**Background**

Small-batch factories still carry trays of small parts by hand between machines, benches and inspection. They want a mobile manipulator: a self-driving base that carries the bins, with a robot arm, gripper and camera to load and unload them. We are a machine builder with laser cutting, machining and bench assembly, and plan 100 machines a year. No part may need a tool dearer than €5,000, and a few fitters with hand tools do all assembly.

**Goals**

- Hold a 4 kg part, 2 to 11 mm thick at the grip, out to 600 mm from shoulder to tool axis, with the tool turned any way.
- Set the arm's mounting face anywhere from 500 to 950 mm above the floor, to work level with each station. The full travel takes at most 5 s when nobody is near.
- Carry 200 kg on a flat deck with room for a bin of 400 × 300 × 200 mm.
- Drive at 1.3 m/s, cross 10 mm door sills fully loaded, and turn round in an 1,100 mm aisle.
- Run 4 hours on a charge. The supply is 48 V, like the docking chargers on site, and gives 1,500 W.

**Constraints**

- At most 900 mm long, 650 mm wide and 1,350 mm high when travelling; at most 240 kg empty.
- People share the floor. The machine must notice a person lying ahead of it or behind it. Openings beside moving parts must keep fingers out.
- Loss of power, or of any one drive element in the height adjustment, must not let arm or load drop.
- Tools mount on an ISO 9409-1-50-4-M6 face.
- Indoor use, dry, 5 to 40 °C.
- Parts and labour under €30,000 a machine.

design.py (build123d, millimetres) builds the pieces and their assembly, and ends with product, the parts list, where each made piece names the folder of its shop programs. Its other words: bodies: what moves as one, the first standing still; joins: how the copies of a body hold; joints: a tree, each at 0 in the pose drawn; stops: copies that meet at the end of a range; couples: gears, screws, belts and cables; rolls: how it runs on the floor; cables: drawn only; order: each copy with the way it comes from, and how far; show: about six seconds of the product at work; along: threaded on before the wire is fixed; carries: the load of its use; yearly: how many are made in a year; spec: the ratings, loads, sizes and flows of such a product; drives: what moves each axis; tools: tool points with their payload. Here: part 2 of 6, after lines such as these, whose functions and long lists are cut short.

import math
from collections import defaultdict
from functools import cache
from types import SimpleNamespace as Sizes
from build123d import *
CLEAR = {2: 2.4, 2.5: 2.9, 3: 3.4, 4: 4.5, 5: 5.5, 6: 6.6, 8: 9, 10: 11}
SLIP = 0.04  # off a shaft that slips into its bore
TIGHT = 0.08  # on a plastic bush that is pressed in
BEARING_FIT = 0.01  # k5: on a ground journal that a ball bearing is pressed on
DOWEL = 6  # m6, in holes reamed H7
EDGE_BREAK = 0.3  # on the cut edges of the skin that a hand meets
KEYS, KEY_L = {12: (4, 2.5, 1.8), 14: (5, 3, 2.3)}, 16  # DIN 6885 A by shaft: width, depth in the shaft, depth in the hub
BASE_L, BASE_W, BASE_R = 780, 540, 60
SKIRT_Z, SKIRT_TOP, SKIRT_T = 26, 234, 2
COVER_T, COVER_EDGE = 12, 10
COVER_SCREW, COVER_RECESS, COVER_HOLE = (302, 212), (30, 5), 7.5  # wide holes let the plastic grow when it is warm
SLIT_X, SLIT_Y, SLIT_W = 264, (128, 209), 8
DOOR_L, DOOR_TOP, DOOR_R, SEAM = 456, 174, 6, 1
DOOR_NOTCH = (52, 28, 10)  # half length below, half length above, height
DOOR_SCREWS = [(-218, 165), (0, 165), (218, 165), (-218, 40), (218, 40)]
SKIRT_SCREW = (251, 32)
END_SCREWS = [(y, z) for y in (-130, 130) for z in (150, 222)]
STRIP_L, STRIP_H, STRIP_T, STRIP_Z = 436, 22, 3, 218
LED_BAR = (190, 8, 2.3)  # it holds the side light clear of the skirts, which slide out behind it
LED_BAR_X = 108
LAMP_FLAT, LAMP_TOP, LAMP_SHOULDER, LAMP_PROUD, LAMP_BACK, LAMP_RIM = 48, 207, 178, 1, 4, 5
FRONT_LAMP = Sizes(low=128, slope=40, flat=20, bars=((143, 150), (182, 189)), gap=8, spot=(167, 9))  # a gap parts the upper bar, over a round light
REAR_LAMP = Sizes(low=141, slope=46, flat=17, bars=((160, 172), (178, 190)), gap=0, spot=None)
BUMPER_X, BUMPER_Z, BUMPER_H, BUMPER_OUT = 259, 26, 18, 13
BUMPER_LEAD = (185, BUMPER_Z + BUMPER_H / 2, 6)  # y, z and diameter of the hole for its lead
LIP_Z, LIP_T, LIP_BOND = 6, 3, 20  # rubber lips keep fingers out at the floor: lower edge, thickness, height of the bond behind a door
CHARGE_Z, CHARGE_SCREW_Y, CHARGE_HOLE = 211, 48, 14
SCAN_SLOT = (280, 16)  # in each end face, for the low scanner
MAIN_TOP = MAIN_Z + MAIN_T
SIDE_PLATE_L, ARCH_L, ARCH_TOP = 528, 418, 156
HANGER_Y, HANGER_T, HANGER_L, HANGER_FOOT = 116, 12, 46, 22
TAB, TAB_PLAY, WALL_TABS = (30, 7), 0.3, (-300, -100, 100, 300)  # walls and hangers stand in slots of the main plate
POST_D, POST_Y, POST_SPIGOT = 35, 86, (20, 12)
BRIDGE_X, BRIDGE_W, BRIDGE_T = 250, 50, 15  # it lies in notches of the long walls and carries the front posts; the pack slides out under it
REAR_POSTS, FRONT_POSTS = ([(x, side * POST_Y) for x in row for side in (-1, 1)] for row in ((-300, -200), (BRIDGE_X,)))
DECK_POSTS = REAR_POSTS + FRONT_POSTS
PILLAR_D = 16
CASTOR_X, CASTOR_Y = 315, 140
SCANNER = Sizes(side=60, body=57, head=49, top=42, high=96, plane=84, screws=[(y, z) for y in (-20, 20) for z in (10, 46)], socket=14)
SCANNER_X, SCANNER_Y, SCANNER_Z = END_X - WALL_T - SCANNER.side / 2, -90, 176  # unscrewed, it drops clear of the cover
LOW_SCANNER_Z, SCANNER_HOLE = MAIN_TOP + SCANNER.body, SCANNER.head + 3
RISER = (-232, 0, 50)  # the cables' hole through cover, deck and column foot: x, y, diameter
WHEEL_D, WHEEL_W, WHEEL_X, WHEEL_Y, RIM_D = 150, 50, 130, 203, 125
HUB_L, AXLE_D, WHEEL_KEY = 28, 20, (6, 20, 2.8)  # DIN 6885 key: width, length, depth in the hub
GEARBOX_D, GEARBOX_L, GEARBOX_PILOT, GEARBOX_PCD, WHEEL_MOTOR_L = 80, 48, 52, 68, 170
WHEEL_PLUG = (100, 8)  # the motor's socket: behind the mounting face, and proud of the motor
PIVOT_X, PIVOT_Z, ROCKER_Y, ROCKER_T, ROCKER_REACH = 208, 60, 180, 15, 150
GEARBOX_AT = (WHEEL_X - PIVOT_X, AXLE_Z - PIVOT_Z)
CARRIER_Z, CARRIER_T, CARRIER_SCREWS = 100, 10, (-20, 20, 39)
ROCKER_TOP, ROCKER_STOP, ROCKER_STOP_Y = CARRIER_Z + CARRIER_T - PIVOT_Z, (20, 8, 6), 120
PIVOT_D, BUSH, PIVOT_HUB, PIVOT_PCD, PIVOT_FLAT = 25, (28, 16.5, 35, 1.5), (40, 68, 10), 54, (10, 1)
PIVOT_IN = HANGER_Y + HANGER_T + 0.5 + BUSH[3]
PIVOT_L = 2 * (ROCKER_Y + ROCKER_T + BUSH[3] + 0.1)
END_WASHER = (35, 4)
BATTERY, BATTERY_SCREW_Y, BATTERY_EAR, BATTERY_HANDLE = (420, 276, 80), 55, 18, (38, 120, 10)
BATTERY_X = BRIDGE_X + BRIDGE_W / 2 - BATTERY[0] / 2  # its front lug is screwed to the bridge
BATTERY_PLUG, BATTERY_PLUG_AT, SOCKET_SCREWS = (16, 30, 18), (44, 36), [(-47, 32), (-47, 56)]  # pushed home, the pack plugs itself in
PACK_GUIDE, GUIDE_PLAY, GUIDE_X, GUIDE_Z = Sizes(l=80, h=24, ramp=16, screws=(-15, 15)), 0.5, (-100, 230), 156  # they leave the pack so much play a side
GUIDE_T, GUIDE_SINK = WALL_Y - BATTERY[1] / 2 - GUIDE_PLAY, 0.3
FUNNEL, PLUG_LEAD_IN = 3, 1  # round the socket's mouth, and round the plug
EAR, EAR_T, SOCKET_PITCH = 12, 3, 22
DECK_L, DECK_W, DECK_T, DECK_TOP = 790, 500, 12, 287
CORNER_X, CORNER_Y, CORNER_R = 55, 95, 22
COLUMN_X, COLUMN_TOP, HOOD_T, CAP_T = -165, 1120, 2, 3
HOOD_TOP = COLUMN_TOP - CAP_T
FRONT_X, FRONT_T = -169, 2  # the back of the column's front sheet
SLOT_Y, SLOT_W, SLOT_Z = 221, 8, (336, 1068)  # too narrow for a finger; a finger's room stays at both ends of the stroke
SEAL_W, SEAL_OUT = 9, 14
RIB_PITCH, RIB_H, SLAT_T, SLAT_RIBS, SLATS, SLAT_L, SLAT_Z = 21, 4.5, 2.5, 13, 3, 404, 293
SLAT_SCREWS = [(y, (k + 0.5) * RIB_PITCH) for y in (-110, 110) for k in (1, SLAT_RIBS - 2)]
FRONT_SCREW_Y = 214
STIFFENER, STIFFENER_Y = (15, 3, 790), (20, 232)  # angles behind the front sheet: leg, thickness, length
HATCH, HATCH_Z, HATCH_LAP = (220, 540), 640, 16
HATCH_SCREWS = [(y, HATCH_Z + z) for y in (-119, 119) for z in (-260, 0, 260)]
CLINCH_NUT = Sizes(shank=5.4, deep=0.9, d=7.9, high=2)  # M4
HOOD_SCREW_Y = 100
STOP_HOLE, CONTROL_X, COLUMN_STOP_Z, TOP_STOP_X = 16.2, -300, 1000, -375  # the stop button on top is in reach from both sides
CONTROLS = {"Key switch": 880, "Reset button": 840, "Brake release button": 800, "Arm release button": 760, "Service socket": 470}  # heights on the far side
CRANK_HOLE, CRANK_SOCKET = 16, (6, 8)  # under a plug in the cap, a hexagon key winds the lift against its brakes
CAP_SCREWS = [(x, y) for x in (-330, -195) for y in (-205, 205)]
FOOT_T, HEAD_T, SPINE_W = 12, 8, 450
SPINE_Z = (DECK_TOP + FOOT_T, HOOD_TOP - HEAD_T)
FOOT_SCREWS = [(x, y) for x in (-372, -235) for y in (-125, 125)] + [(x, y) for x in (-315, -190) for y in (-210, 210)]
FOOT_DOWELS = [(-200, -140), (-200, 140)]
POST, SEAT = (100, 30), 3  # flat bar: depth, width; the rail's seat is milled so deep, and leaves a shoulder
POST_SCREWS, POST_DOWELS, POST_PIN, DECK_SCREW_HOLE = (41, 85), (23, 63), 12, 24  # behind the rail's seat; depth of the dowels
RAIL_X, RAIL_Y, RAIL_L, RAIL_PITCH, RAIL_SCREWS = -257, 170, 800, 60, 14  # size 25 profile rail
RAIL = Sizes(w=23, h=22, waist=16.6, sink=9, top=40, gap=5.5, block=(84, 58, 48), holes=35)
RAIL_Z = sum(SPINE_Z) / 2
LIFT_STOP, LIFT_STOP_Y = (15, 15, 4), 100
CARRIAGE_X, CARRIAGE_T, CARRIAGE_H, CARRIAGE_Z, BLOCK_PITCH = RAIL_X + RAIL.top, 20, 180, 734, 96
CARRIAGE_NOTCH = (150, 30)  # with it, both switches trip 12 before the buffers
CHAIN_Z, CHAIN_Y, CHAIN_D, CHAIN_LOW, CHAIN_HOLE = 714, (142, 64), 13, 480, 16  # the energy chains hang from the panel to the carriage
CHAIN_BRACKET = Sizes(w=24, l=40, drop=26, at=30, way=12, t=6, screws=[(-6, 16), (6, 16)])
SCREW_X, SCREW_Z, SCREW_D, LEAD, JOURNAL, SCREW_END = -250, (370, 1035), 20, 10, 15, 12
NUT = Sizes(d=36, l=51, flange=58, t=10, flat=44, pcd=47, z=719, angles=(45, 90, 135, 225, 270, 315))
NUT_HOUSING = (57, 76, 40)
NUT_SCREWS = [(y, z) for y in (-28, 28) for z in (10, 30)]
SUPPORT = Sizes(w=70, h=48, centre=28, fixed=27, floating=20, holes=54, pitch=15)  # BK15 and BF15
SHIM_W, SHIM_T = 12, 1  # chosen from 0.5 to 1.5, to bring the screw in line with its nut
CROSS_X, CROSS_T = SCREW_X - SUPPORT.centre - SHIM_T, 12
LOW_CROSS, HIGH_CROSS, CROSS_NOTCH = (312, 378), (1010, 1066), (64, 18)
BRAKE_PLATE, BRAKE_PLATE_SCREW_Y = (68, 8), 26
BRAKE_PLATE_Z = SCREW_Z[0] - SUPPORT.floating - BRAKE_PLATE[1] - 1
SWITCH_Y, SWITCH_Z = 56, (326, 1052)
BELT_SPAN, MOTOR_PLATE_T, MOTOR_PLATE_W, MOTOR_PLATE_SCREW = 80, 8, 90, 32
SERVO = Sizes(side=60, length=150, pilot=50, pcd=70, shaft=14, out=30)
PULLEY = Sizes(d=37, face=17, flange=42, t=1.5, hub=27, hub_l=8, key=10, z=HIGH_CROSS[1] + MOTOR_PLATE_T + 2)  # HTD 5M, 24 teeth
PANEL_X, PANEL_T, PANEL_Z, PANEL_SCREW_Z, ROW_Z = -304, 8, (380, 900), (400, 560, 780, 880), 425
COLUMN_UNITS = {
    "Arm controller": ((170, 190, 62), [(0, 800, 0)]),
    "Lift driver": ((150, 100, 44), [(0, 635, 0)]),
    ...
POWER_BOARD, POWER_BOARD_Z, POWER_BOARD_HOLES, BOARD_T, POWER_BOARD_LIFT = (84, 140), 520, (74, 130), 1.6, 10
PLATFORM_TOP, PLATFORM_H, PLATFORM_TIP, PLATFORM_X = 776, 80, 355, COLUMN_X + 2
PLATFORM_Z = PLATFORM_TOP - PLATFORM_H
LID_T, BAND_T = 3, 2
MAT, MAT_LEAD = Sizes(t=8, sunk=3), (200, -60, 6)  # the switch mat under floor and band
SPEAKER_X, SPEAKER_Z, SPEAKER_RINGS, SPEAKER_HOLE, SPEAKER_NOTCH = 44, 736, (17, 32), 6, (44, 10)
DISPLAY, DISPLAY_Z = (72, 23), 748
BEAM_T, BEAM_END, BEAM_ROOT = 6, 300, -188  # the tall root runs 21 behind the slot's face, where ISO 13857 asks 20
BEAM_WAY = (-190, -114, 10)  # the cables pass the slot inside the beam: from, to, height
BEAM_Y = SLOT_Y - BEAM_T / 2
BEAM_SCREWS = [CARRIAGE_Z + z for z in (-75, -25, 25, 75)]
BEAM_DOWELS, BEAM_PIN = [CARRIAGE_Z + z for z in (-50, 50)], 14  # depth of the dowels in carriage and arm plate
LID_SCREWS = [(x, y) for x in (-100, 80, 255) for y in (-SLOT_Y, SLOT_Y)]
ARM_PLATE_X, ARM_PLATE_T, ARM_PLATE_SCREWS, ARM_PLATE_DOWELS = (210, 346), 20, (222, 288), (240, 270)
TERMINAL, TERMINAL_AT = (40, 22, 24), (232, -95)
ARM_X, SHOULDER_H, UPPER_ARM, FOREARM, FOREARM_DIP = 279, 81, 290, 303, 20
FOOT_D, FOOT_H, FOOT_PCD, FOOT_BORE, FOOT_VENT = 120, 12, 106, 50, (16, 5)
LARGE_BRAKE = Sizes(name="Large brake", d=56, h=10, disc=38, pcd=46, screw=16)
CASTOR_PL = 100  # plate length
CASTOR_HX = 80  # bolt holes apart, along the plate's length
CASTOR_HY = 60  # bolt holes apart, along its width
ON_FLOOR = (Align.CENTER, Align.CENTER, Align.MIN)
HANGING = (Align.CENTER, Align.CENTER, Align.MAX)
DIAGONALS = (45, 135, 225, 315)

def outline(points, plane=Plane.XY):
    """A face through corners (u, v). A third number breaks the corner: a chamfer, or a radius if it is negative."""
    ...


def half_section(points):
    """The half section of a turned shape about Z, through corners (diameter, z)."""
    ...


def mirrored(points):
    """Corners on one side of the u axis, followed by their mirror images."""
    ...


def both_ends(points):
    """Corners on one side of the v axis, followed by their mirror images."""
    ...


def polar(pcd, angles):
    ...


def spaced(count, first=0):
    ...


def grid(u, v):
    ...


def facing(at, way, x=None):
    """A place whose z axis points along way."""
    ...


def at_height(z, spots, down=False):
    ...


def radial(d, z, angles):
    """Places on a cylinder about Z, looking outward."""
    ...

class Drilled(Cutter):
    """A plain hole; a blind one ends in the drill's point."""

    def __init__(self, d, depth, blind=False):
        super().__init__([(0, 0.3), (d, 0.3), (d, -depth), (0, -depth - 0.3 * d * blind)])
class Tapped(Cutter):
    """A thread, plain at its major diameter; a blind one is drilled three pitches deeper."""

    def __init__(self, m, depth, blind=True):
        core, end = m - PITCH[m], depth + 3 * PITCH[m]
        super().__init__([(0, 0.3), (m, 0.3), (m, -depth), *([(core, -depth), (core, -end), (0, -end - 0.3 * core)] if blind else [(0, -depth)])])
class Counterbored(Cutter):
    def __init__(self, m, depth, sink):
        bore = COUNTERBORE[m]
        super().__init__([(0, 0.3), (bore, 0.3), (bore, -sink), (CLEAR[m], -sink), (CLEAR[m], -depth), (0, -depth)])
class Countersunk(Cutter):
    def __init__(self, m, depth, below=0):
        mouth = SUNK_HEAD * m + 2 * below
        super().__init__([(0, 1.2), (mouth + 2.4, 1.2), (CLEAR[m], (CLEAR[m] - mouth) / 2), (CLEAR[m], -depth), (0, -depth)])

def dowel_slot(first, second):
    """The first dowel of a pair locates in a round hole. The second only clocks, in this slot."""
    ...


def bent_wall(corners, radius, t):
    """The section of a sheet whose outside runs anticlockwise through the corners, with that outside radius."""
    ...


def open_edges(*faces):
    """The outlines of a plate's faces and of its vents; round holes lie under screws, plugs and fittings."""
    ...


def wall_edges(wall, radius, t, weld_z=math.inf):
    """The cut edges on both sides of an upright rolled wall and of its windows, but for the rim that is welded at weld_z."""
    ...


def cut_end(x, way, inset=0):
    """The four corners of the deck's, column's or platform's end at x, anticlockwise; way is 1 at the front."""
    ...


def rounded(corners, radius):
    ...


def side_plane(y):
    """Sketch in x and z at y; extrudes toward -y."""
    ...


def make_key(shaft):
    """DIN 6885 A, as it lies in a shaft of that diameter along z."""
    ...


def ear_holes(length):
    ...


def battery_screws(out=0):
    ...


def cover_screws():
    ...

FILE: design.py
@cache
def make_pack_guide():
    """A slide with a ramp at each end. It lies on a long wall, and leads the pack's plug into the socket's funnel."""
    g, t = PACK_GUIDE, GUIDE_T
    with BuildPart() as guide:
        extrude(outline(both_ends([(g.l / 2, 0), (g.l / 2, 1), (g.l / 2 - g.ramp, t)]), Plane.XZ), g.h / 2, both=True)
        with Locations(*[(x, 0, t) for x in g.screws]):
            Countersunk(4, t, below=GUIDE_SINK)
    return guide.part


@cache
def make_deck_post(front):
    """Its spigot is plug-welded in the bridge or the main plate, and its turned shoulder sets the deck's height."""
    length, spigot, deep = DECK_TOP - DECK_T - (SKIRT_TOP if front else MAIN_TOP), POST_SPIGOT[0], POST_SPIGOT[1] if front else TAB[1]
    with BuildPart() as post:
        revolve(half_section([(0, -deep), (spigot - 0.4, -deep, 1), (spigot - 0.4, 0), (POST_D, 0, 1), (POST_D, length, 1), (0, length)]), Axis.Z)
        with Locations((0, 0, length)):
            Tapped(10, 22)
    return post.part


@cache
def make_cover_pillar():
    length = SKIRT_TOP - MAIN_TOP
    with BuildPart() as pillar:
        revolve(half_section([(0, 0), (PILLAR_D, 0, 0.5), (PILLAR_D, length, 0.5), (0, length)]), Axis.Z)
        with Locations((0, 0, length), Rot(180, 0, 0)):
            Tapped(6, 14)
    return pillar.part


# ================================================================ base: running gear
def pivot_flats():
    return [PIVOT_L / 2 + side * (HANGER_Y + HANGER_T / 2) for side in (-1, 1)]


@cache
def make_pivot_shaft():
    """Set screws on its flats keep it from turning, so that only the rockers' bushes wear."""
    long, deep = PIVOT_FLAT
    with BuildPart() as shaft:
        revolve(half_section([(0, 0), (PIVOT_D - SLIP, 0, 1), (PIVOT_D - SLIP, PIVOT_L, 1), (0, PIVOT_L)]), Axis.Z)
        with Locations((0, 0, PIVOT_L), Rot(180, 0, 0)):
            Tapped(6, 14)
        with Locations(*[(0, deep - PIVOT_D / 2, z) for z in pivot_flats()]):
            Box(PIVOT_D, deep, long, align=(Align.CENTER, Align.MAX, Align.CENTER), mode=Mode.SUBTRACT)
    return shaft.part


@cache
def make_sunk_washer():
    d, t = END_WASHER
    with BuildPart() as washer:
        Cylinder(d / 2, t, align=ON_FLOOR)
        with Locations((0, 0, t)):
            Countersunk(6, t)
    return washer.part


def gearbox_screws():
    return [(GEARBOX_AT[0] + x, GEARBOX_AT[1] + y) for x, y in polar(GEARBOX_PCD, DIAGONALS)]


@cache
def make_rocker():
    """Drawn about the pivot, with the castor toward +x. Turned over, it serves the other end."""
    seat, crown = CARRIER_Z - PIVOT_Z, GEARBOX_AT[1] + GEARBOX_D / 2 + 2
    with BuildPart() as rocker:
        extrude(outline([(48, seat), (-36, seat), (-53, crown, -15), (-100, crown, -15), (-110, ROCKER_TOP), (-ROCKER_REACH, ROCKER_TOP), (-ROCKER_REACH, 32, -10), (-102, -30, -30), (30, -37, -25), (48, 10, -20)]), ROCKER_T)
        Hole(PIVOT_HUB[0] / 2)
        with Locations(GEARBOX_AT):
            Hole(GEARBOX_PILOT / 2)
        with Locations(*at_height(ROCKER_T, gearbox_screws() + polar(PIVOT_PCD, spaced(4)))):
            Drilled(CLEAR[6], ROCKER_T)
        with Locations(*[facing((x, seat, ROCKER_T / 2), (0, 1, 0)) for x in CARRIER_SCREWS]):
            Tapped(8, 12)
    return rocker.part


@cache
def make_castor_carrier():
    """Drawn with the pivot on x = 0. Turned over, it serves the other side."""
    outer, inner = ROCKER_Y + ROCKER_T + 4, CASTOR_Y - CASTOR_PL / 2 - 2
    with BuildPart() as carrier:
        extrude(outline([(-34, outer, -5), (-34, 170, -5), (30, 150, -20), (62, inner, -10), (ROCKER_REACH, inner, -5), (ROCKER_REACH, outer, -5)]), CARRIER_T)
        with Locations(*[(x, ROCKER_Y + ROCKER_T / 2) for x in CARRIER_SCREWS]):
            Hole(CLEAR[8] / 2)
        with Locations(*at_height(CARRIER_T, [(CASTOR_X - PIVOT_X + x, CASTOR_Y + y) for x, y in grid(CASTOR_HY, CASTOR_HX)])):
            Tapped(8, CARRIER_T, blind=False)
    return carrier.part


@cache
def make_rocker_hub():
    body, flange, t = PIVOT_HUB
    inner = PIVOT_IN - ROCKER_Y
    with BuildPart() as hub:
        revolve(half_section([(BUSH[0], inner, 0.5), (body, inner, 0.5), (body, -t, -2), (flange, -t, 0.5), (flange, 0, 0.5), (body - SLIP, 0), (body - SLIP, ROCKER_T, 1), (BUSH[0], ROCKER_T, 0.5)]), Axis.Z)
        with Locations(*polar(PIVOT_PCD, spaced(4))):
            Tapped(6, t, blind=False)
    return hub.part


@cache
def make_bush():
    outside, length, flange, t = BUSH
    with BuildPart() as bush:
        revolve(half_section([(PIVOT_D, t - length), (outside + TIGHT, t - length, 0.5), (outside + TIGHT, 0), (flange, 0), (flange, t), (PIVOT_D, t)]), Axis.Z)
    return bush.part


@cache
def make_wheel_hub():
    with BuildPart() as hub:
        revolve(half_section([(AXLE_D, 0, 0.5), (RIM_D - SLIP, 0, 1), (RIM_D - SLIP, WHEEL_W, 1), (RIM_D - 16, WHEEL_W, 1), (RIM_D - 16, HUB_L, -3), (AXLE_D, HUB_L, 0.5)]), Axis.Z)
        Box(AXLE_D / 2 + WHEEL_KEY[2], WHEEL_KEY[0], HUB_L, align=(Align.MIN, Align.CENTER, Align.MIN), mode=Mode.SUBTRACT)
    return hub.part


@cache
def make_tyre():
    with BuildPart() as tyre:
        revolve(half_section([(RIM_D, 0), (WHEEL_D, 0, -4), (WHEEL_D, WHEEL_W, -4), (RIM_D, WHEEL_W)]), Axis.Z)
    return tyre.part


@cache
def make_wheel_motor():
    """Gearbox, 60 mm servo and brake; the mounting face is z = 0."""
    with BuildPart() as motor:
        revolve(half_section([(0, -GEARBOX_L), (GEARBOX_D, -GEARBOX_L, 3), (GEARBOX_D, 0, 0.5), (GEARBOX_PILOT - SLIP, 0), (GEARBOX_PILOT - SLIP, 12, 0.5), (30.1, 12), (30.1, -20), (0, -20)]), Axis.Z)
        with BuildSketch(Plane.XY.offset(-GEARBOX_L)):
            RectangleRounded(SERVO.side, SERVO.side, 8)
        extrude(amount=GEARBOX_L - WHEEL_MOTOR_L)
        with Locations((0, SERVO.side / 2, -WHEEL_PLUG[0])):
            Box(20, WHEEL_PLUG[1], 30, align=(Align.CENTER, Align.MIN, Align.CENTER))
        with Locations(*polar(GEARBOX_PCD, DIAGONALS)):
            Drilled(6, 13)
    return motor.part


@cache
def make_wheel_shaft():
    """The gearbox's output, with its key."""
    seat = WHEEL_Y - ROCKER_Y
    with BuildPart() as shaft:
        revolve(half_section([(0, -19.9), (30, -19.9), (30, seat), (AXLE_D - SLIP, seat), (AXLE_D - SLIP, seat + HUB_L - 0.5, 0.5), (0, seat + HUB_L - 0.5)]), Axis.Z)
        with Locations((AXLE_D / 2 - 0.5, 0, seat + HUB_L / 2)):
            Box(WHEEL_KEY[0], WHEEL_KEY[0] - 0.02, WHEEL_KEY[1])
        with Locations((0, 0, seat + HUB_L - 0.5)):
            Drilled(8, 19)
    return shaft.part


# ================================================================ base: skin
def skirt_corners(start=SEAM / 4, grow=0):
    return mirrored([(start, -BASE_W / 2 - grow), (BASE_L / 2 + grow, -BASE_W / 2 - grow)])


def lamp_edge(lamp, grow):
    """The end of a lamp panel on the flat beside the corner: distance from the corner's start, and height."""
    return [(LAMP_FLAT + grow, lamp.low - grow, -6), (LAMP_FLAT + grow, LAMP_SHOULDER + grow / 2, -6), (LAMP_FLAT - lamp.slope + grow / 2, LAMP_TOP + grow)]


@cache
def make_skirt(front, edges_broken=True):
    lamp = FRONT_LAMP if front else REAR_LAMP
    cx, cy = BASE_L / 2 - BASE_R, BASE_W / 2 - BASE_R
    edge = lamp_edge(lamp, 0.4)
    low, top = edge[0][1], edge[-1][1]
    with BuildPart() as skirt:
        extrude(Plane.XY.offset(SKIRT_Z) * bent_wall(skirt_corners(), BASE_R, SKIRT_T), SKIRT_TOP - SKIRT_Z)
        with BuildSketch(Plane.XZ):
            with Locations((0, DOOR_TOP + SEAM)):
                RectangleRounded(DOOR_L + 2 * SEAM, 2 * DOOR_TOP, DOOR_R + SEAM, align=(Align.CENTER, Align.MAX))
            with Locations((0, STRIP_Z)):  # open to the seam, so that the skirt slides off past the light bars
                RectangleRounded(2 * LED_BAR_X + LED_BAR[0] + 2, LED_BAR[1] + 2, 1)
        extrude(amount=BASE_W, both=True, mode=Mode.SUBTRACT)
        extrude(outline([(cx, low), *[(cx - a, *rest) for a, *rest in edge], (cx, top)], Plane.XZ), BASE_W, both=True, mode=Mode.SUBTRACT)
        for side in (-1, 1):
            extrude(outline([(side * BASE_W, low), *[(side * (cy - a), *rest) for a, *rest in edge], (side * BASE_W, top)], Plane.YZ.offset(cx)), 2 * BASE_R, mode=Mode.SUBTRACT)
        with Locations(*[facing((SKIRT_SCREW[0], side * BASE_W / 2, SKIRT_SCREW[1]), (0, side, 0)) for side in (-1, 1)], *[facing((BASE_L / 2, y, z), (1, 0, 0)) for y, z in END_SCREWS]):
            Drilled(CLEAR[4], SKIRT_T + 1)
        with BuildSketch(Plane.YZ.offset(BASE_L / 2)):
            with Locations((0, LOW_SCANNER_Z - SCANNER.plane)):
                RectangleRounded(*SCAN_SLOT, 4)
        extrude(amount=2 * SKIRT_T, both=True, mode=Mode.SUBTRACT)
        openings = [] if front else [(0, CHARGE_Z, CHARGE_HOLE), *[(side * CHARGE_SCREW_Y, CHARGE_Z, CLEAR[4]) for side in (-1, 1)]]
        for y, z, d in openings + [(-BUMPER_LEAD[0] if front else BUMPER_LEAD[0], *BUMPER_LEAD[1:])]:
            with Locations(facing((BASE_L / 2, y, z), (1, 0, 0))):
                Drilled(d, SKIRT_T + 1)
        if edges_broken:
            chamfer(wall_edges(skirt, BASE_R, SKIRT_T), EDGE_BREAK)
    return skirt.part


@cache
def make_side_door():
    below, above, high = DOOR_NOTCH
    with BuildPart() as door:
        extrude(outline(both_ends([(above, SKIRT_Z + high, -15), (below, SKIRT_Z, -15), (DOOR_L / 2, SKIRT_Z, -2), (DOOR_L / 2, DOOR_TOP, -DOOR_R)])), SKIRT_T)
        with Locations(*DOOR_SCREWS):
            Hole(CLEAR[4] / 2)
        chamfer(open_edges(*door.faces().filter_by(Plane.XY)), EDGE_BREAK)
    return door.part


def slits():
    return grid(2 * SLIT_X, sum(SLIT_Y))


@cache
def make_top_cover():
    with BuildPart() as cover:
        with BuildSketch():
            RectangleRounded(BASE_L, BASE_W, BASE_R)
        extrude(amount=COVER_T)
        fillet(cover.edges().group_by(Axis.Z)[-1], COVER_EDGE)
        with BuildSketch():
            with Locations(*slits()):
                SlotOverall(SLIT_Y[1] - SLIT_Y[0], SLIT_W, rotation=90)
            with Locations(*DECK_POSTS):
                Circle(POST_D / 2 + 1.5)
            with Locations(RISER[:2]):
                Circle(RISER[2] / 2)
            with Locations((SCANNER_X, SCANNER_Y), (-SCANNER_X, -SCANNER_Y)):
                Circle(SCANNER_HOLE / 2)
        extrude(amount=COVER_T, mode=Mode.SUBTRACT)
        with Locations(*at_height(COVER_T, cover_screws())):
            Drilled(*COVER_RECESS)
            Drilled(COVER_HOLE, COVER_T)
    return cover.part


@cache
def make_slit_light():
    with BuildPart() as light:
        with BuildSketch():
            SlotOverall(SLIT_Y[1] - SLIT_Y[0] - 0.2, SLIT_W - 0.2, rotation=90)
        extrude(amount=STRIP_T)
    return light.part


@cache
def make_side_light():
    with BuildPart() as strip:
        with BuildSketch():
            RectangleRounded(STRIP_L, STRIP_H, 8)
        extrude(amount=STRIP_T)
    return strip.part


@cache
def make_led_bar(length):
    with BuildPart() as bar:
        Box(length, LED_BAR[1], 1, align=ON_FLOOR)
        with Locations((0, 0, 1)):
            with GridLocations(length / 6, 1, 6, 1):
                Box(5, 5, LED_BAR[2] - 1, align=ON_FLOOR)
    return bar.part


def corner_band(outer, inner, z0, z1, flat=80):
    """A piece of wall round a corner of the base, about the corner's centre."""
    with BuildPart() as band:
        extrude(Plane.XY.offset(z0) * bent_wall([(outer, -flat), (outer, outer), (-flat, outer)], outer, outer - inner), z1 - z0)
    return band.part


def corner_prism(edge):
    """All that lies behind an outline on the corner, seen along the diagonal, the way that the lamps go in."""
    inside = BASE_R - SKIRT_T
    with BuildPart() as prism:
        extrude(outline(both_ends([((a + inside) / math.sqrt(2), *rest) for a, *rest in edge]), Plane((0, 0, 0), (-1, 1, 0), (1, 1, 0))), 2 * BASE_R, both=True)
    return prism.part


def lamp_lights(lamp, grow):
    """The bars and the spot that shine through a lamp panel, seen along the diagonal."""
    diagonal = Plane((0, 0, 0), (-1, 1, 0), (1, 1, 0))
    with BuildPart() as lights:
        for low, top in lamp.bars:
            add(corner_prism([(lamp.flat + grow, low - grow, -2), (lamp.flat + grow, top + grow, -2)]))
        if lamp.spot:
            with Locations(diagonal.location * Pos(0, sum(lamp.bars[-1]) / 2)):
                Box(lamp.gap - 2 * grow, lamp.gap + 4, 5 * BASE_R, mode=Mode.SUBTRACT)
            with Locations(diagonal.location * Pos(0, lamp.spot[0])):
                Cylinder(lamp.spot[1] / 2 + grow, 4 * BASE_R)
    return lights.part


@cache
def make_lamp_panel(front):
    lamp, inside = FRONT_LAMP if front else REAR_LAMP, BASE_R - SKIRT_T
    with BuildPart() as panel:
        add(corner_band(BASE_R + LAMP_PROUD, inside - 1, lamp.low - 1, LAMP_TOP + 1))
        add(corner_prism([(a - 1, *rest) for a, *rest in lamp_edge(lamp, 0)]), mode=Mode.INTERSECT)
        add(corner_band(inside, inside - LAMP_BACK, lamp.low - LAMP_RIM, LAMP_TOP + LAMP_RIM, LAMP_FLAT + LAMP_RIM))
        add(lamp_lights(lamp, 0.3), mode=Mode.SUBTRACT)
    return panel.part


@cache
def make_light_guide(front):
    lamp, back = FRONT_LAMP if front else REAR_LAMP, BASE_R - SKIRT_T - LAMP_BACK
    low, top = lamp.bars[0][0] - 3, lamp.bars[-1][1] + 3
    with BuildPart() as guide:
        add(corner_band(back, back - 2, low, top, lamp.flat + 12))
        for light in lamp_lights(lamp, 0).solids():
            add(corner_band(BASE_R + LAMP_PROUD, back - 1, low, top) & light)
    return guide.part


@cache
def make_lamp_led():
    back = BASE_R - SKIRT_T - LAMP_BACK - 2
    return corner_band(back, back - 1.5, 157, 190, 17)


@cache
def make_bumper():
    with BuildPart() as bumper:
        extrude(Plane.XY.offset(BUMPER_Z) * bent_wall(skirt_corners(BUMPER_X, BUMPER_OUT), BASE_R + BUMPER_OUT, BUMPER_OUT), BUMPER_H)
        outer = [e for e in bumper.edges().filter_by(Plane.XY) if abs(e.center().X - BUMPER_X) > 1
                 and (abs(e.center().Y) > BASE_W / 2 + 1 or e.center().X > BASE_L / 2 + 1 or e.geom_type == GeomType.CIRCLE and e.radius > BASE_R + 1)]
        fillet(outer, 6)
        extrude(Plane.XY.offset(LIP_Z) * bent_wall(skirt_corners(BUMPER_X, LIP_T), BASE_R + LIP_T, LIP_T), BUMPER_Z - LIP_Z)
    return bumper.part


@cache
def make_door_lip():
    """Drawn like its door, and bonded behind it. Under the side arch it runs on to the bumpers' lips."""
    end, bonded, under = BUMPER_X - SEAM, ARCH_L / 2 - 2, SKIRT_Z - 0.5
    with BuildPart() as lip:
        extrude(outline(both_ends([(end, LIP_Z), (end, under), (bonded, under), (bonded, SKIRT_Z + LIP_BOND)])), -LIP_T)
    return lip.part


# ================================================================ base: electrics
@cache
def make_battery():
    """A tapered ear and a plug behind; a lug and a handle in front."""
    length, _, high = BATTERY
    wide, screw_z, (reach, span, bar) = 2 * BATTERY_SCREW_Y + 24, SKIRT_TOP - BRIDGE_T / 2 - MAIN_TOP, BATTERY_HANDLE
    with BuildPart() as pack:
        Box(*BATTERY, align=ON_FLOOR)
        fillet(pack.edges().filter_by(Axis.Z), 8)
        with Locations((-length / 2, 0)):
            with Locations((-BATTERY_PLUG[0] / 2, *BATTERY_PLUG_AT)):
                Box(*BATTERY_PLUG)
        chamfer(pack.edges().group_by(Axis.X)[0], PLUG_LEAD_IN)
        tip = -length / 2 - BATTERY_EAR
        extrude(outline([(tip, 0), (-length / 2, 0), (-length / 2, EAR_T), (tip + 4, EAR_T), (tip, 1)], Plane.XZ), wide / 2, both=True)
        with Locations((length / 2 + EAR_T / 2, 0, screw_z + 6)):
            Box(EAR_T, wide, 36, align=HANGING)
        with BuildSketch(Plane.XY.offset((high - bar) / 2)):
            with Locations((length / 2, 0)):
                RectangleRounded(2 * reach, span, 14)
                RectangleRounded(2 * (reach - bar), span - 2 * bar, 4, mode=Mode.SUBTRACT)
        extrude(amount=bar)
        with Locations(*[Pos(-BATTERY_X, 0, -MAIN_TOP) * place for place in battery_screws(EAR_T)]):
            Drilled(CLEAR[6], EAR_T)
    return pack.part


@cache
def make_battery_socket():
    """Drawn from the pack's rear face. Its insert floats 1.5 each way, and follows the plug that its funnel catches."""
    (deep, wide, high), (y, z) = BATTERY_PLUG, BATTERY_PLUG_AT
    front = -BATTERY_EAR - 1
    with BuildPart() as socket:
        extrude(outline([(-55, 0), (front, 0), (front, z - 16), (-4, z - 16), (-4, z + 16), (-39, z + 16), (-39, EAR_T), (-55, EAR_T)], side_plane(y)), wide / 2 + 5, both=True)
        with Locations((0, y, z)):
            Box(2 * deep + 0.4, wide + 0.6, high + 0.6, mode=Mode.SUBTRACT)
        chamfer(socket.faces().sort_by(Axis.X)[-1].inner_wires()[0].edges(), FUNNEL)
        with Locations(*at_height(EAR_T, SOCKET_SCREWS)):
            Drilled(CLEAR[4], EAR_T)
    return socket.part


@cache
def make_scanner():
    """It stands on its two sockets' face, and is screwed on by its +x face. Its blind quarter lies between -x and +y."""
    s = SCANNER
    with BuildPart() as scanner:
        Box(s.side, s.side, s.body, align=ON_FLOOR)
        chamfer(scanner.edges().filter_by(Axis.Z), 3)
        revolve(half_section([(0, s.body), (s.head, s.body), (s.head, s.body + 15), (s.top, s.high), (0, s.high)]), Axis.Z)
        with Locations(*[facing((s.side / 2, y, z), (1, 0, 0)) for y, z in s.screws]):
            Drilled(4, 8)
        with Locations(*at_height(0, [(-s.socket, side * s.socket) for side in (-1, 1)], down=True)):
            Drilled(10, 3)
    return scanner.part


@cache
def make_charge_block():
    with BuildPart() as block:
        with BuildSketch():
            RectangleRounded(2 * CHARGE_SCREW_Y + 14, 26, 4)
            with GridLocations(2 * CHARGE_SCREW_Y, 1, 2, 1):
                Circle(CLEAR[4] / 2, mode=Mode.SUBTRACT)
        extrude(amount=6)
        with Locations((-20, 0, 6), (20, 0, 6)):  # the two contact plates
            Box(30, 18, 2, align=ON_FLOOR)
    return block.part


@cache
def make_power_board():
    with BuildPart() as board:
        with BuildSketch():
            RectangleRounded(*POWER_BOARD, 3)
            with Locations(*grid(*POWER_BOARD_HOLES)):
                Circle(1.6, mode=Mode.SUBTRACT)
        extrude(amount=BOARD_T)
    return board.part


@cache
def make_deck():
    with BuildPart() as deck:
        extrude(outline(rounded(cut_end(DECK_L / 2, 1) + cut_end(-DECK_L / 2, -1), CORNER_R)), DECK_T)
        with Locations(RISER[:2]):
            Hole(RISER[2] / 2)
        with Locations(*at_height(DECK_T, DECK_POSTS)):
            Countersunk(10, DECK_T)
        with Locations(*at_height(DECK_T, FOOT_SCREWS)):
            Tapped(10, DECK_T, blind=False)
        with Locations(*at_height(DECK_T, FOOT_DOWELS)):
            Drilled(DOWEL, DECK_T)
        chamfer(open_edges(*deck.faces().filter_by(Plane.XY)), EDGE_BREAK)
    return deck.part


# ================================================================ column: spine and lift
def spine_outline():
    """Foot and head plate fill the hood's rear end and reach to the front sheet."""
    rear = -DECK_L / 2 + HOOD_T
    return mirrored([(FRONT_X, SPINE_W / 2), (rear + CORNER_X - 8, SPINE_W / 2), (rear, DECK_W / 2 - CORNER_Y - 12)])


def lift_stops():
    return [(CARRIAGE_X + CARRIAGE_T / 2, side * LIFT_STOP_Y) for side in (-1, 1)]


def front_edge(z):
    return [facing((FRONT_X, side * FRONT_SCREW_Y, z), (1, 0, 0)) for side in (-1, 1)]


def rear_edge(z, out=0):
    return [facing((-DECK_L / 2 + HOOD_T - out, side * HOOD_SCREW_Y, z), (-1, 0, 0)) for side in (-1, 1)]


def post_ends(row):
    return [(RAIL_X - behind, side * RAIL_Y) for side in (-1, 1) for behind in row]


def post_dowels():
    """Only the right post is dowelled. The milled ends of cross bars and panel set the left one parallel to it."""
    return [(x, y) for x, y in post_ends(POST_DOWELS) if y < 0]


def tie_screws():
    """Through the posts into cross bars and panel: thread, x and z."""
    rows = [z for low, top in (LOW_CROSS, HIGH_CROSS) for z in (low + 10, (low + top) / 2, top - 10)]
    return [(6, CROSS_X - CROSS_T / 2, z) for z in rows] + [(4, PANEL_X + PANEL_T / 2, z) for z in PANEL_SCREW_Z]


def tie_ends(heights, t):
    return [facing((side * (RAIL_Y - POST[1] / 2), z, t / 2), (side, 0, 0)) for side in (-1, 1) for z in heights]


def chain_holes(y, z):
    """A chain bracket's cable hole on each side, and its screws."""
    return [(side * y, z) for side in (-1, 1)], [(side * y + u, z + v) for side in (-1, 1) for u, v in CHAIN_BRACKET.screws]


@cache
def make_spine_foot():
    with BuildPart() as plate:
        extrude(outline(spine_outline()), FOOT_T)
        with Locations(RISER[:2]):
            Hole(RISER[2] / 2)
        with Locations(*at_height(FOOT_T, FOOT_SCREWS)):
            Drilled(CLEAR[10], FOOT_T)
        with Locations(*REAR_POSTS):  # the deck comes off with the column on it
            Hole(DECK_SCREW_HOLE / 2)
        with Locations(*at_height(FOOT_T, FOOT_DOWELS[:1] + post_dowels())):
            Drilled(DOWEL, FOOT_T)
        extrude(dowel_slot(*FOOT_DOWELS), FOOT_T, mode=Mode.SUBTRACT)
        with Locations(*at_height(0, post_ends(POST_SCREWS), down=True)):
            Countersunk(8, FOOT_T)
        with Locations(*at_height(FOOT_T, lift_stops())):
            Tapped(LIFT_STOP[2], FOOT_T, blind=False)
        with Locations(*front_edge(FOOT_T / 2), *rear_edge(FOOT_T / 2)):
            Tapped(4, 8)
    return plate.part


@cache
def make_spine_head():
    with BuildPart() as plate:
        extrude(outline(spine_outline()), HEAD_T)
        with BuildSketch():  # window over the belt, open behind for the stop button
            with Locations((SCREW_X + 32, 0)):
                RectangleRounded(DECK_L / 2, 110, 15, align=(Align.MAX, Align.CENTER))
        extrude(amount=HEAD_T, mode=Mode.SUBTRACT)
        with Locations(*at_height(HEAD_T, lift_stops())):
            Tapped(LIFT_STOP[2], HEAD_T, blind=False)
        with Locations(*at_height(HEAD_T, CAP_SCREWS)):
            Tapped(3, HEAD_T, blind=False)
        with Locations(*at_height(HEAD_T, post_dowels())):
            Drilled(DOWEL, HEAD_T)
        with Locations(*at_height(HEAD_T, post_ends(POST_SCREWS))):
            Countersunk(8, HEAD_T)
        with Locations(*front_edge(HEAD_T / 2), *rear_edge(HEAD_T / 2)):
            Tapped(4, 8)
    return plate.part


def rail_holes():
    return [(k - (RAIL_SCREWS - 1) / 2) * RAIL_PITCH for k in range(RAIL_SCREWS)]

@cache
def make_spine_post():
    """Drawn lying along x, with the milled rail seat on z = 0. It is finished before the spine is bolted together."""
    deep, wide = POST
    end = (SPINE_Z[1] - SPINE_Z[0]) / 2
    with BuildPart() as post:
        extrude(outline([(-wide / 2, SEAT - deep), (wide / 2, SEAT - deep), (wide / 2, SEAT), (RAIL.w / 2, SEAT), (RAIL.w / 2, 0), (-wide / 2, 0)], Plane.YZ), end, both=True)
        with Locations(*[(x, 0) for x in rail_holes()]):
            Tapped(6, 14)
        for m, x, z in tie_screws():
            with Locations(facing((z - RAIL_Z, wide / 2, x - RAIL_X), (0, 1, 0))):
                Drilled(CLEAR[m], wide)
        with Locations(*[facing((side * end, 0, -behind), (side, 0, 0)) for side in (-1, 1) for behind in POST_SCREWS]):
            Tapped(8, 24)
        with Locations(*[facing((side * end, 0, -behind), (side, 0, 0)) for side in (-1, 1) for behind in POST_DOWELS]):
            Drilled(DOWEL, POST_PIN + 1, blind=True)
    return post.part


def support_screws(fixed):
    rows = [SCREW_Z[1] + (SUPPORT.fixed + side * SUPPORT.pitch) / 2 for side in (-1, 1)] if fixed else [SCREW_Z[0] - SUPPORT.floating / 2]
    return [(side * SUPPORT.holes / 2, z) for side in (-1, 1) for z in rows]


def brake_plate_screws():
    """In y and z."""
    return [(side * BRAKE_PLATE_SCREW_Y, BRAKE_PLATE_Z + BRAKE_PLATE[1] / 2) for side in (-1, 1)]


@cache
def make_brake_plate():
    """Drawn about the ball screw. Once shut, the brake under it holds the platform even if the belt breaks; nothing shuts it yet if the belt breaks in motion."""
    (wide, t), back = BRAKE_PLATE, CROSS_X - SCREW_X
    with BuildPart() as plate:
        extrude(outline(mirrored([(LARGE_BRAKE.d / 2, wide / 2, -12), (back, wide / 2)])), t)
        Hole(JOURNAL / 2 + 1.5)
        with Locations(*at_height(t, brake_screws(LARGE_BRAKE))):
            Tapped(2.5, t, blind=False)
        with Locations(*[facing((back, y, t / 2), (-1, 0, 0)) for y, _ in brake_plate_screws()]):
            Tapped(4, 9.5)
    return plate.part


@cache
def make_chain_bracket():
    """Stands on z = 0. The cable comes through its spigot and turns down into the chain that clips under it."""
    b = CHAIN_BRACKET
    with BuildPart() as bracket:
        extrude(outline([(-b.drop, 0), (b.w, 0), (b.w, b.t), (b.way, b.t), (b.way, b.l, -6), (-b.drop, b.l)], Plane.YZ), b.w / 2, both=True)
        Cylinder(CHAIN_HOLE / 2 - 0.15, b.t, align=HANGING)
        with Locations((0, b.way / 2, b.t)):
            Box(b.way, b.drop + b.way, b.at + b.way / 2 - b.t, align=(Align.CENTER, Align.MAX, Align.MIN), mode=Mode.SUBTRACT)
        with Locations((0, 0, b.t)):
            Drilled(b.way - 0.5, 2 * b.t)
        with Locations(*at_height(b.t, b.screws)):
            Drilled(CLEAR[4], b.t)
    return bracket.part


@cache
def make_cross_bar(upper):
    """Drawn in y and z, with its front on top."""
    low, top = HIGH_CROSS if upper else LOW_CROSS
    with BuildPart() as bar:
        with Locations((0, (low + top) / 2)):
            Box(2 * RAIL_Y - POST[1], top - low, CROSS_T, align=ON_FLOOR)
        if not upper:
            with Locations((0, low)):  # the cables pass under it
                Box(CROSS_NOTCH[0], 2 * CROSS_NOTCH[1], CROSS_T, align=ON_FLOOR, mode=Mode.SUBTRACT)
            with Locations(*brake_plate_screws()):
                Hole(CLEAR[4] / 2)
        with Locations(*tie_ends([z for m, _, z in tie_screws() if m == 6 and low < z < top], CROSS_T)):
            Tapped(6, 17)
        with Locations(*at_height(CROSS_T, support_screws(upper))):
            Tapped(6, CROSS_T, blind=False)
        with Locations((SWITCH_Y, SWITCH_Z[upper], CROSS_T)):
            Tapped(12, CROSS_T, blind=False)
        if upper:
            with Locations(*[facing((side * (MOTOR_PLATE_SCREW + 6), top, CROSS_T / 2), (0, 1, 0)) for side in (-1, 1)]):
                Tapped(6, 12)
    return bar.part


@cache
def make_shim():
    with BuildPart() as shim:
        Box(SUPPORT.w, SHIM_W, SHIM_T, align=ON_FLOOR)
        with GridLocations(SUPPORT.holes, 1, 2, 1):
            Hole(CLEAR[6] / 2)
    return shim.part


def column_unit_screws():
    """In y and z."""
    return [(y, z + u) if turn else (y + u, z) for size, spots in COLUMN_UNITS.values() for y, z, turn in spots for u, _ in ear_holes(size[0])]


def power_board_posts():
    return [(y, POWER_BOARD_Z + z) for z, y in grid(*POWER_BOARD_HOLES)]


@cache
def make_equipment_panel():
    """It also braces the posts sideways."""
    ways, screws = chain_holes(CHAIN_Y[0], CHAIN_Z)
    with BuildPart() as panel:
        with BuildSketch():
            with Locations((0, sum(PANEL_Z) / 2)):
                Rectangle(2 * RAIL_Y - POST[1], PANEL_Z[1] - PANEL_Z[0])
            with Locations(*ways):
                Circle(CHAIN_HOLE / 2, mode=Mode.SUBTRACT)
        extrude(amount=PANEL_T)
        for m, spots in ((3, power_board_posts()), (4, column_unit_screws() + screws)):
            with Locations(*at_height(PANEL_T, spots)):
                Tapped(m, PANEL_T, blind=False)
        with Locations(*tie_ends(PANEL_SCREW_Z, PANEL_T)):
            Tapped(4, 11.5)
    return panel.part


def rail_section(play):
    w, n, h = RAIL.w / 2 + play, RAIL.waist / 2 + play, RAIL.h
    return outline(both_ends([(w, -play), (w, 0.45 * h), (n, 0.58 * h), (n, 0.68 * h), (w, 0.8 * h), (w, 0.95 * h + play), (w - 0.05 * h, h + play)]), Plane.YZ)


@cache
def make_rail():
    with BuildPart() as rail:
        extrude(rail_section(0), RAIL_L / 2, both=True)
        with Locations(*[(x, 0, RAIL.h) for x in rail_holes()]):
            Counterbored(6, RAIL.h, RAIL.sink)
    return rail.part


@cache
def make_rail_block():
    over_caps, steel, wide = RAIL.block
    with BuildPart() as block:
        with Locations((0, 0, RAIL.gap)):
            Box(steel, wide, RAIL.top - RAIL.gap, align=ON_FLOOR)
            Box(over_caps, wide - 2, RAIL.top - RAIL.gap - 2, align=ON_FLOOR)
        extrude(rail_section(0.08), over_caps, both=True, mode=Mode.SUBTRACT)
        with Locations(*at_height(RAIL.top, grid(RAIL.holes, RAIL.holes))):
            Drilled(6, 8)
    return block.part


@cache
def make_ball_screw():
    low, top = SCREW_Z
    end, tail = PULLEY.z + 26, BRAKE_PLATE_Z - 5
    with BuildPart() as screw:
        revolve(half_section([(0, tail), (JOURNAL - SLIP, tail, 0.5), (JOURNAL - SLIP, low - 16), (JOURNAL + BEARING_FIT, low - 16), (JOURNAL + BEARING_FIT, low), (SCREW_D, low, 0.5), (SCREW_D, top, 0.5),
                              (JOURNAL, top), (JOURNAL, PULLEY.z), (SCREW_END, PULLEY.z), (SCREW_END, end, 0.5), (0, end)]), Axis.Z)
        add(Pos(0, 0, PULLEY.z + PULLEY.key) * make_key(SCREW_END), mode=Mode.SUBTRACT)
        cut_brake_flat(tail, BRAKE_PLATE_Z)
        with BuildSketch(Plane.XY.offset(end)):
            RegularPolygon(CRANK_SOCKET[0] / 2, 6, major_radius=False)
        extrude(amount=-CRANK_SOCKET[1], mode=Mode.SUBTRACT)
    return screw.part


@cache
def make_ball_nut():
    with BuildPart() as nut:
        with BuildSketch():
            Circle(NUT.flange / 2)
            Rectangle(NUT.flat, NUT.flange + 2, mode=Mode.INTERSECT)
            with Locations(*polar(NUT.pcd, NUT.angles)):
                Circle(CLEAR[5] / 2, mode=Mode.SUBTRACT)
        extrude(amount=-NUT.t)
        revolve(half_section([(0, 0), (NUT.d - SLIP, 0), (NUT.d - SLIP, NUT.l - NUT.t, 0.8), (0, NUT.l - NUT.t)]), Axis.Z)
        Hole(SCREW_D / 2 + 0.05)
    return nut.part


@cache
def make_support(fixed):
    """BK15 or BF15 block, from z = 0 up along the screw."""
    length = SUPPORT.fixed if fixed else SUPPORT.floating
    rows = [(length + side * SUPPORT.pitch) / 2 for side in (-1, 1)] if fixed else [length / 2]
    back, front = -SUPPORT.centre, SUPPORT.h - SUPPORT.centre
    with BuildPart() as block:
        extrude(outline(mirrored([(back, SUPPORT.w / 2), (10, SUPPORT.w / 2), (10, 20), (front, 20)])), length)
        Hole(13)
        with Locations(*[facing((10, side * SUPPORT.holes / 2, z), (1, 0, 0)) for side in (-1, 1) for z in rows]):
            Counterbored(6, SUPPORT.centre + 10, 6.5)
        revolve(half_section([(20.1, 2), (27, 2), (27, length - 2), (20.1, length - 2), (20.1, length / 2 + 2), (24.2, length / 2), (20.1, length / 2 - 2)]), Axis.Z)
    return block.part


@cache
def make_support_race(fixed):
    """The inner rings and spacers that turn with the screw."""
    length = SUPPORT.fixed if fixed else SUPPORT.floating
    with BuildPart() as race:
        revolve(half_section([(JOURNAL, 0 if fixed else 5), (20, 0 if fixed else 5), (20, length / 2 - 2), (24, length / 2), (20, length / 2 + 2), (20, length), (JOURNAL, length)]), Axis.Z)
    return race.part


@cache
def make_lock_nut():
    with BuildPart() as nut:
        with BuildSketch():
            Circle(13)
            Rectangle(22, 22, mode=Mode.INTERSECT)
            Circle(JOURNAL / 2, mode=Mode.SUBTRACT)
        extrude(amount=8)
    return nut.part


@cache
def make_pulley(bore):
    """The teeth are drawn as a plain drum, like the belt's"""
    a, b = PULLEY.hub_l + PULLEY.t, PULLEY.hub_l + PULLEY.t + PULLEY.face
    with BuildPart() as pulley:
        revolve(half_section([(bore, 0), (PULLEY.hub, 0), (PULLEY.hub, PULLEY.hub_l), (PULLEY.flange, PULLEY.hub_l), (PULLEY.flange, a), (PULLEY.d, a), (PULLEY.d, b), (PULLEY.flange, b), (PULLEY.flange, b + PULLEY.t), (bore, b + PULLEY.t)]), Axis.Z)
        with Locations(*radial(PULLEY.hub, PULLEY.hub_l / 2, [90])):
            Drilled(4, PULLEY.hub / 2)
        wide, _, deep = KEYS[bore]
        Box(bore / 2 + deep, wide, b + PULLEY.t, align=(Align.MIN, Align.CENTER, Align.MIN), mode=Mode.SUBTRACT)
    return pulley.part


@cache
def make_belt():
    with BuildPart() as belt:
        with BuildSketch():
            SlotCenterToCenter(BELT_SPAN, PULLEY.d + 3.6)
            SlotCenterToCenter(BELT_SPAN, PULLEY.d, mode=Mode.SUBTRACT)
        extrude(amount=15)
    return belt.part


@cache
def make_lift_motor():
    with BuildPart() as motor:
        with BuildSketch():
            RectangleRounded(SERVO.side, SERVO.side, 5)
        extrude(amount=-SERVO.length)
        Cylinder(SERVO.pilot / 2 - SLIP, 3, align=ON_FLOOR)
        with Locations((0, -SERVO.side / 2 - 5, 30 - SERVO.length)):
            Box(22, 10, 34)
        with Locations((0, 0, 3)):
            Drilled(SERVO.shaft + 0.1, 23)
        with Locations(*polar(SERVO.pcd, DIAGONALS)):
            Drilled(5, 10)
    return motor.part


@cache
def make_lift_motor_shaft():
    with BuildPart() as shaft:
        revolve(half_section([(0, -19.9), (SERVO.shaft, -19.9), (SERVO.shaft, SERVO.out, 0.5), (0, SERVO.out)]), Axis.Z)
        add(Pos(0, 0, PULLEY.z + PULLEY.key - HIGH_CROSS[1]) * make_key(SERVO.shaft), mode=Mode.SUBTRACT)
    return shaft.part


def motor_plate_screws():
    return [(CROSS_X - CROSS_T / 2 - SCREW_X + BELT_SPAN, side * (MOTOR_PLATE_SCREW + 6)) for side in (-1, 1)]


@cache
def make_motor_plate():
    """Drawn about the motor's axis; the slots tension the belt."""
    with BuildPart() as plate:
        extrude(outline(rounded(mirrored([(CROSS_X - SCREW_X + BELT_SPAN + 6, MOTOR_PLATE_W / 2 + 5), (-38, MOTOR_PLATE_W / 2 + 5)]), 6)), MOTOR_PLATE_T)
        with BuildSketch():
            Circle(SERVO.pilot / 2 + 0.2)
            with Locations(*motor_plate_screws()):
                SlotCenterToCenter(3, CLEAR[6])
        extrude(amount=MOTOR_PLATE_T, mode=Mode.SUBTRACT)
        with Locations(*polar(SERVO.pcd, DIAGONALS)):
            Hole(CLEAR[5] / 2)
    return plate.part


@cache
def make_proximity_switch():
    with BuildPart() as switch:
        revolve(half_section([(0, -80), (12, -80, 1), (12, 0, 0.5), (0, 0)]), Axis.Z)
    return switch.part


def block_screws():
    return [(y + v, z + u) for y, z in grid(2 * RAIL_Y, BLOCK_PITCH) for u, v in grid(RAIL.holes, RAIL.holes)]


def nut_housing_screws():
    return [(y, NUT.z + z - CARRIAGE_Z) for y, z in NUT_SCREWS]


@cache
def make_carriage():
    """Drawn in y and z about its middle, with its front on top."""
    with BuildPart() as plate:
        Box(2 * BEAM_Y, CARRIAGE_H, CARRIAGE_T, align=ON_FLOOR)
        with Locations((0, CARRIAGE_H / 2)):
            Box(CARRIAGE_NOTCH[0], 2 * CARRIAGE_NOTCH[1], CARRIAGE_T, align=ON_FLOOR, mode=Mode.SUBTRACT)
        ways, screws = chain_holes(CHAIN_Y[1], CHAIN_Z - CARRIAGE_Z)
        with Locations(*at_height(CARRIAGE_T, ways)):
            Drilled(CHAIN_HOLE, CARRIAGE_T)
        with Locations(*at_height(0, screws, down=True)):
            Tapped(4, 8)
        with Locations(*at_height(CARRIAGE_T, block_screws() + nut_housing_screws())):
            Counterbored(6, CARRIAGE_T, 7)
        with Locations(*[facing((side * BEAM_Y, z - CARRIAGE_Z, CARRIAGE_T / 2), (side, 0, 0)) for side in (-1, 1) for z in BEAM_SCREWS]):
            Tapped(8, 17)
        with Locations(*[facing((side * BEAM_Y, z - CARRIAGE_Z, CARRIAGE_T / 2), (side, 0, 0)) for side in (-1, 1) for z in BEAM_DOWELS]):
            Drilled(DOWEL, BEAM_PIN + 1, blind=True)
    return plate.part


@cache
def make_nut_housing():
    deep, wide, high = NUT_HOUSING
    front = CARRIAGE_X - SCREW_X
    with BuildPart() as housing:
        extrude(outline(mirrored([(front, wide / 2), (front - deep, wide / 2, 10)])), high)
        Hole(NUT.d / 2)
        with Locations(*at_height(0, polar(NUT.pcd, NUT.angles), down=True)):
            Tapped(5, 12)
        with Locations(*[facing((front, y, z), (1, 0, 0)) for y, z in NUT_SCREWS]):
            Tapped(6, 14)
    return housing.part


# ================================================================ column: skin
def hood_corners():
    return [(COLUMN_X, DECK_W / 2), *cut_end(-DECK_L / 2, -1), (COLUMN_X, -DECK_W / 2)]


def on_rear(y, z, out=0):
    return facing((-DECK_L / 2 - out, y, z), (-1, 0, 0))


def on_far_side(z):
    return facing((CONTROL_X, DECK_W / 2, z), (0, 1, 0))


def hood_screws():
    return rear_edge(DECK_TOP + FOOT_T / 2, HOOD_T) + rear_edge(HOOD_TOP - HEAD_T / 2, HOOD_T)


@cache
def make_hood(edges_broken=True):
    with BuildPart() as hood:
        extrude(Plane.XY.offset(DECK_TOP) * bent_wall(hood_corners(), CORNER_R, HOOD_T), HOOD_TOP - DECK_TOP)
        with BuildSketch(Plane.YZ.offset(-DECK_L / 2)):
            with Locations((0, HATCH_Z)):
                RectangleRounded(*HATCH, 10)
        extrude(amount=2 * HOOD_T, both=True, mode=Mode.SUBTRACT)
        with Locations(*[on_far_side(z) for z in (COLUMN_STOP_Z, *CONTROLS.values())]):
            Drilled(STOP_HOLE, HOOD_T + 1)
        with Locations(*hood_screws()):
            Drilled(CLEAR[4], HOOD_T + 1)
        with Locations(*[on_rear(y, z) for y, z in HATCH_SCREWS]):
            Drilled(CLINCH_NUT.shank, HOOD_T + 1)
        if edges_broken:
            chamfer(wall_edges(hood, CORNER_R, HOOD_T, HOOD_TOP), EDGE_BREAK)
    return hood.part


@cache
def make_hood_cap():
    corners = hood_corners()
    with BuildPart() as cap:
        extrude(outline([corners[0], *rounded(corners[1:-1], CORNER_R), corners[-1]]), CAP_T)
        with Locations(*at_height(CAP_T, CAP_SCREWS)):
            Countersunk(3, CAP_T)
        with Locations((TOP_STOP_X, 0)):
            Hole(STOP_HOLE / 2)
        with Locations((SCREW_X, 0)):
            Hole(CRANK_HOLE / 2)
        chamfer(open_edges(cap.faces().sort_by(Axis.Z)[-1]), EDGE_BREAK)
    return cap.part


@cache
def make_hatch():
    """The column's service door with its vents"""
    with BuildPart() as hatch:
        with BuildSketch():
            with Locations((0, HATCH_Z)):
                RectangleRounded(HATCH[0] + 2 * HATCH_LAP, HATCH[1] + 2 * HATCH_LAP, 12)
                with Locations((0, -170), (0, 170)):
                    with GridLocations(90, 14, 2, 5):
                        SlotOverall(70, 5, mode=Mode.SUBTRACT)
            with Locations(*HATCH_SCREWS):
                Circle(CLEAR[4] / 2, mode=Mode.SUBTRACT)
        extrude(amount=HOOD_T)
        chamfer(open_edges(hatch.faces().sort_by(Axis.Z)[-1]), EDGE_BREAK)
    return hatch.part


def slat_heights():
    return [SLAT_Z + k * SLAT_RIBS * RIB_PITCH for k in range(SLATS)]


def front_screws():
    return [(side * FRONT_SCREW_Y, z) for side in (-1, 1) for z in (DECK_TOP + FOOT_T / 2, HOOD_TOP - HEAD_T / 2)]


@cache
def make_column_front():
    with BuildPart() as front:
        with BuildSketch():
            with Locations((0, (DECK_TOP + HOOD_TOP) / 2)):
                Rectangle(DECK_W - 2 * HOOD_T - 0.6, HOOD_TOP - DECK_TOP - 0.6)
            with Locations(*[(side * SLOT_Y, sum(SLOT_Z) / 2) for side in (-1, 1)]):
                RectangleRounded(SLOT_W, SLOT_Z[1] - SLOT_Z[0], 3, mode=Mode.SUBTRACT)
            with Locations(*[(y, low + z) for low in slat_heights() for y, z in SLAT_SCREWS]):
                Circle(CLEAR[3] / 2, mode=Mode.SUBTRACT)
            with Locations(*front_screws()):
                Circle(CLEAR[4] / 2, mode=Mode.SUBTRACT)
        extrude(amount=FRONT_T)
    return front.part


@cache
def make_stiffener():
    """An angle along x, with its corner on the axis."""
    leg, t, length = STIFFENER
    with BuildPart() as angle:
        extrude(outline([(0, 0), (leg, 0), (leg, t), (t, t), (t, leg), (0, leg)], Plane.YZ), length / 2, both=True)
    return angle.part


def slat_profile():
    """Across the slat: height, and distance from the sheet behind it."""
    top = SLAT_RIBS * RIB_PITCH - 0.2
    rib = ((3, 0), (5.5, RIB_H), (RIB_PITCH - 5.5, RIB_H), (RIB_PITCH - 3, 0))
    return [(top, 0), (0.2, 0), (0.2, SLAT_T), *[(k * RIB_PITCH + u, SLAT_T + v) for k in range(SLAT_RIBS) for u, v in rib], (top, SLAT_T)]


@cache
def make_slat():
    with BuildPart() as slat:
        extrude(outline(slat_profile(), Plane.YZ), SLAT_L / 2, both=True)
        with Locations(*at_height(0, SLAT_SCREWS, down=True)):
            Tapped(3, 4)
    return slat.part


@cache
def make_slot_seal():
    """Brush strip, with its tips on x = 0. Its bristles close the slot, and are drawn as the beam parts them"""
    with BuildPart() as seal:
        extrude(outline([(0, 3), (3, 3), (3, 0), (SEAL_W, 0), (SEAL_W, SEAL_OUT, 2), (0, SEAL_OUT)], Plane.XZ), (SLOT_Z[1] - SLOT_Z[0]) / 2, both=True)
    return seal.part


# ================================================================ platform
FLOOR_Z = PLATFORM_Z + MAT.sunk
BEAM_Z = (FLOOR_Z + LID_T, PLATFORM_TOP - LID_T)


def band_corners():
    return [(PLATFORM_X, -DECK_W / 2), *cut_end(PLATFORM_TIP, 1), (PLATFORM_X, DECK_W / 2)]


def display_plane():
    a, b = (Vector(p) for p in cut_end(PLATFORM_TIP, 1)[:2])
    return Plane((a + b) / 2 + (b - a).normalized() * 4 + Vector(0, 0, DISPLAY_Z), b - a, (b - a).cross(Vector(0, 0, 1)))


def platform_stop():
    """In the middle of the far cut corner."""
    a, b = (Vector(p) for p in cut_end(PLATFORM_TIP, 1)[2:])
    return Plane((a + b) / 2 + Vector(0, 0, SPEAKER_Z), b - a, (b - a).cross(Vector(0, 0, 1))).location


def lid_outline(inset):
    """Top and floor of the platform, notched for the ribs and the brush strips."""
    face = FRONT_X + FRONT_T
    ribs, seals, half = face + SLAT_T + RIB_H + 2, face + SEAL_OUT + 2, BEAM_T / 2 + SEAL_W + 2
    rear = [(PLATFORM_X, DECK_W / 2 - inset), (PLATFORM_X, SLOT_Y + half), (seals, SLOT_Y + half), (seals, SLOT_Y - half), (ribs, SLOT_Y - half)]
    return rounded(cut_end(PLATFORM_TIP, 1, inset), CORNER_R - inset) + mirrored(rear)


def foot_screws():
    return [(ARM_X + x, y) for x, y in polar(FOOT_PCD, DIAGONALS)]


def foot_dowels():
    return [(ARM_X + x, y) for x, y in polar(FOOT_PCD, (0, 180))]


def beam_holes(at_carriage, at_arm_plate):
    """In x and z."""
    return [(CARRIAGE_X + CARRIAGE_T / 2, z) for z in at_carriage] + [(x, BEAM_Z[1] - ARM_PLATE_T / 2) for x in at_arm_plate]


def beam_dowels():
    """The pair in the carriage, and the pair in the arm plate."""
    return beam_holes(BEAM_DOWELS, ()), beam_holes((), ARM_PLATE_DOWELS)


def terminal_screws():
    return [(TERMINAL_AT[0], TERMINAL_AT[1] + y) for y, _ in ear_holes(TERMINAL[0])]


@cache
def make_beam():
    """A steel blade, drawn in x and z."""
    (low, top), (way_from, way_to, way_high) = BEAM_Z, BEAM_WAY
    root_low, root_top = CARRIAGE_Z - CARRIAGE_H / 2 + 2, CARRIAGE_Z + CARRIAGE_H / 2 - 2
    with BuildPart() as beam:
        extrude(outline([(CARRIAGE_X - 4, root_low), (BEAM_ROOT, root_low, 6), (BEAM_ROOT, low, -6), (BEAM_END, low), (BEAM_END, top),
                         (BEAM_ROOT, top, -6), (BEAM_ROOT, root_top, 6), (CARRIAGE_X - 4, root_top)]), BEAM_T)
        with BuildSketch():
            with Locations(*[(x, (low + top) / 2) for x in (SPEAKER_X, SPEAKER_X + 110)]):
                SlotOverall(84, 34)
            with Locations(((way_from + way_to) / 2, (low + top) / 2)):
                SlotOverall(way_to - way_from, way_high)
        extrude(amount=BEAM_T, mode=Mode.SUBTRACT)
        with Locations(*beam_holes(BEAM_SCREWS, ARM_PLATE_SCREWS)):
            Hole(CLEAR[8] / 2)
        for first, second in beam_dowels():
            with Locations(first):
                Hole(DOWEL / 2)
            extrude(dowel_slot(first, second), BEAM_T, mode=Mode.SUBTRACT)
        with Locations(*[facing((x, z, BEAM_T / 2), (0, way, 0)) for x, _ in LID_SCREWS[::2] for z, way in ((low, -1), (top, 1))]):
            Tapped(3, 8)
    return beam.part
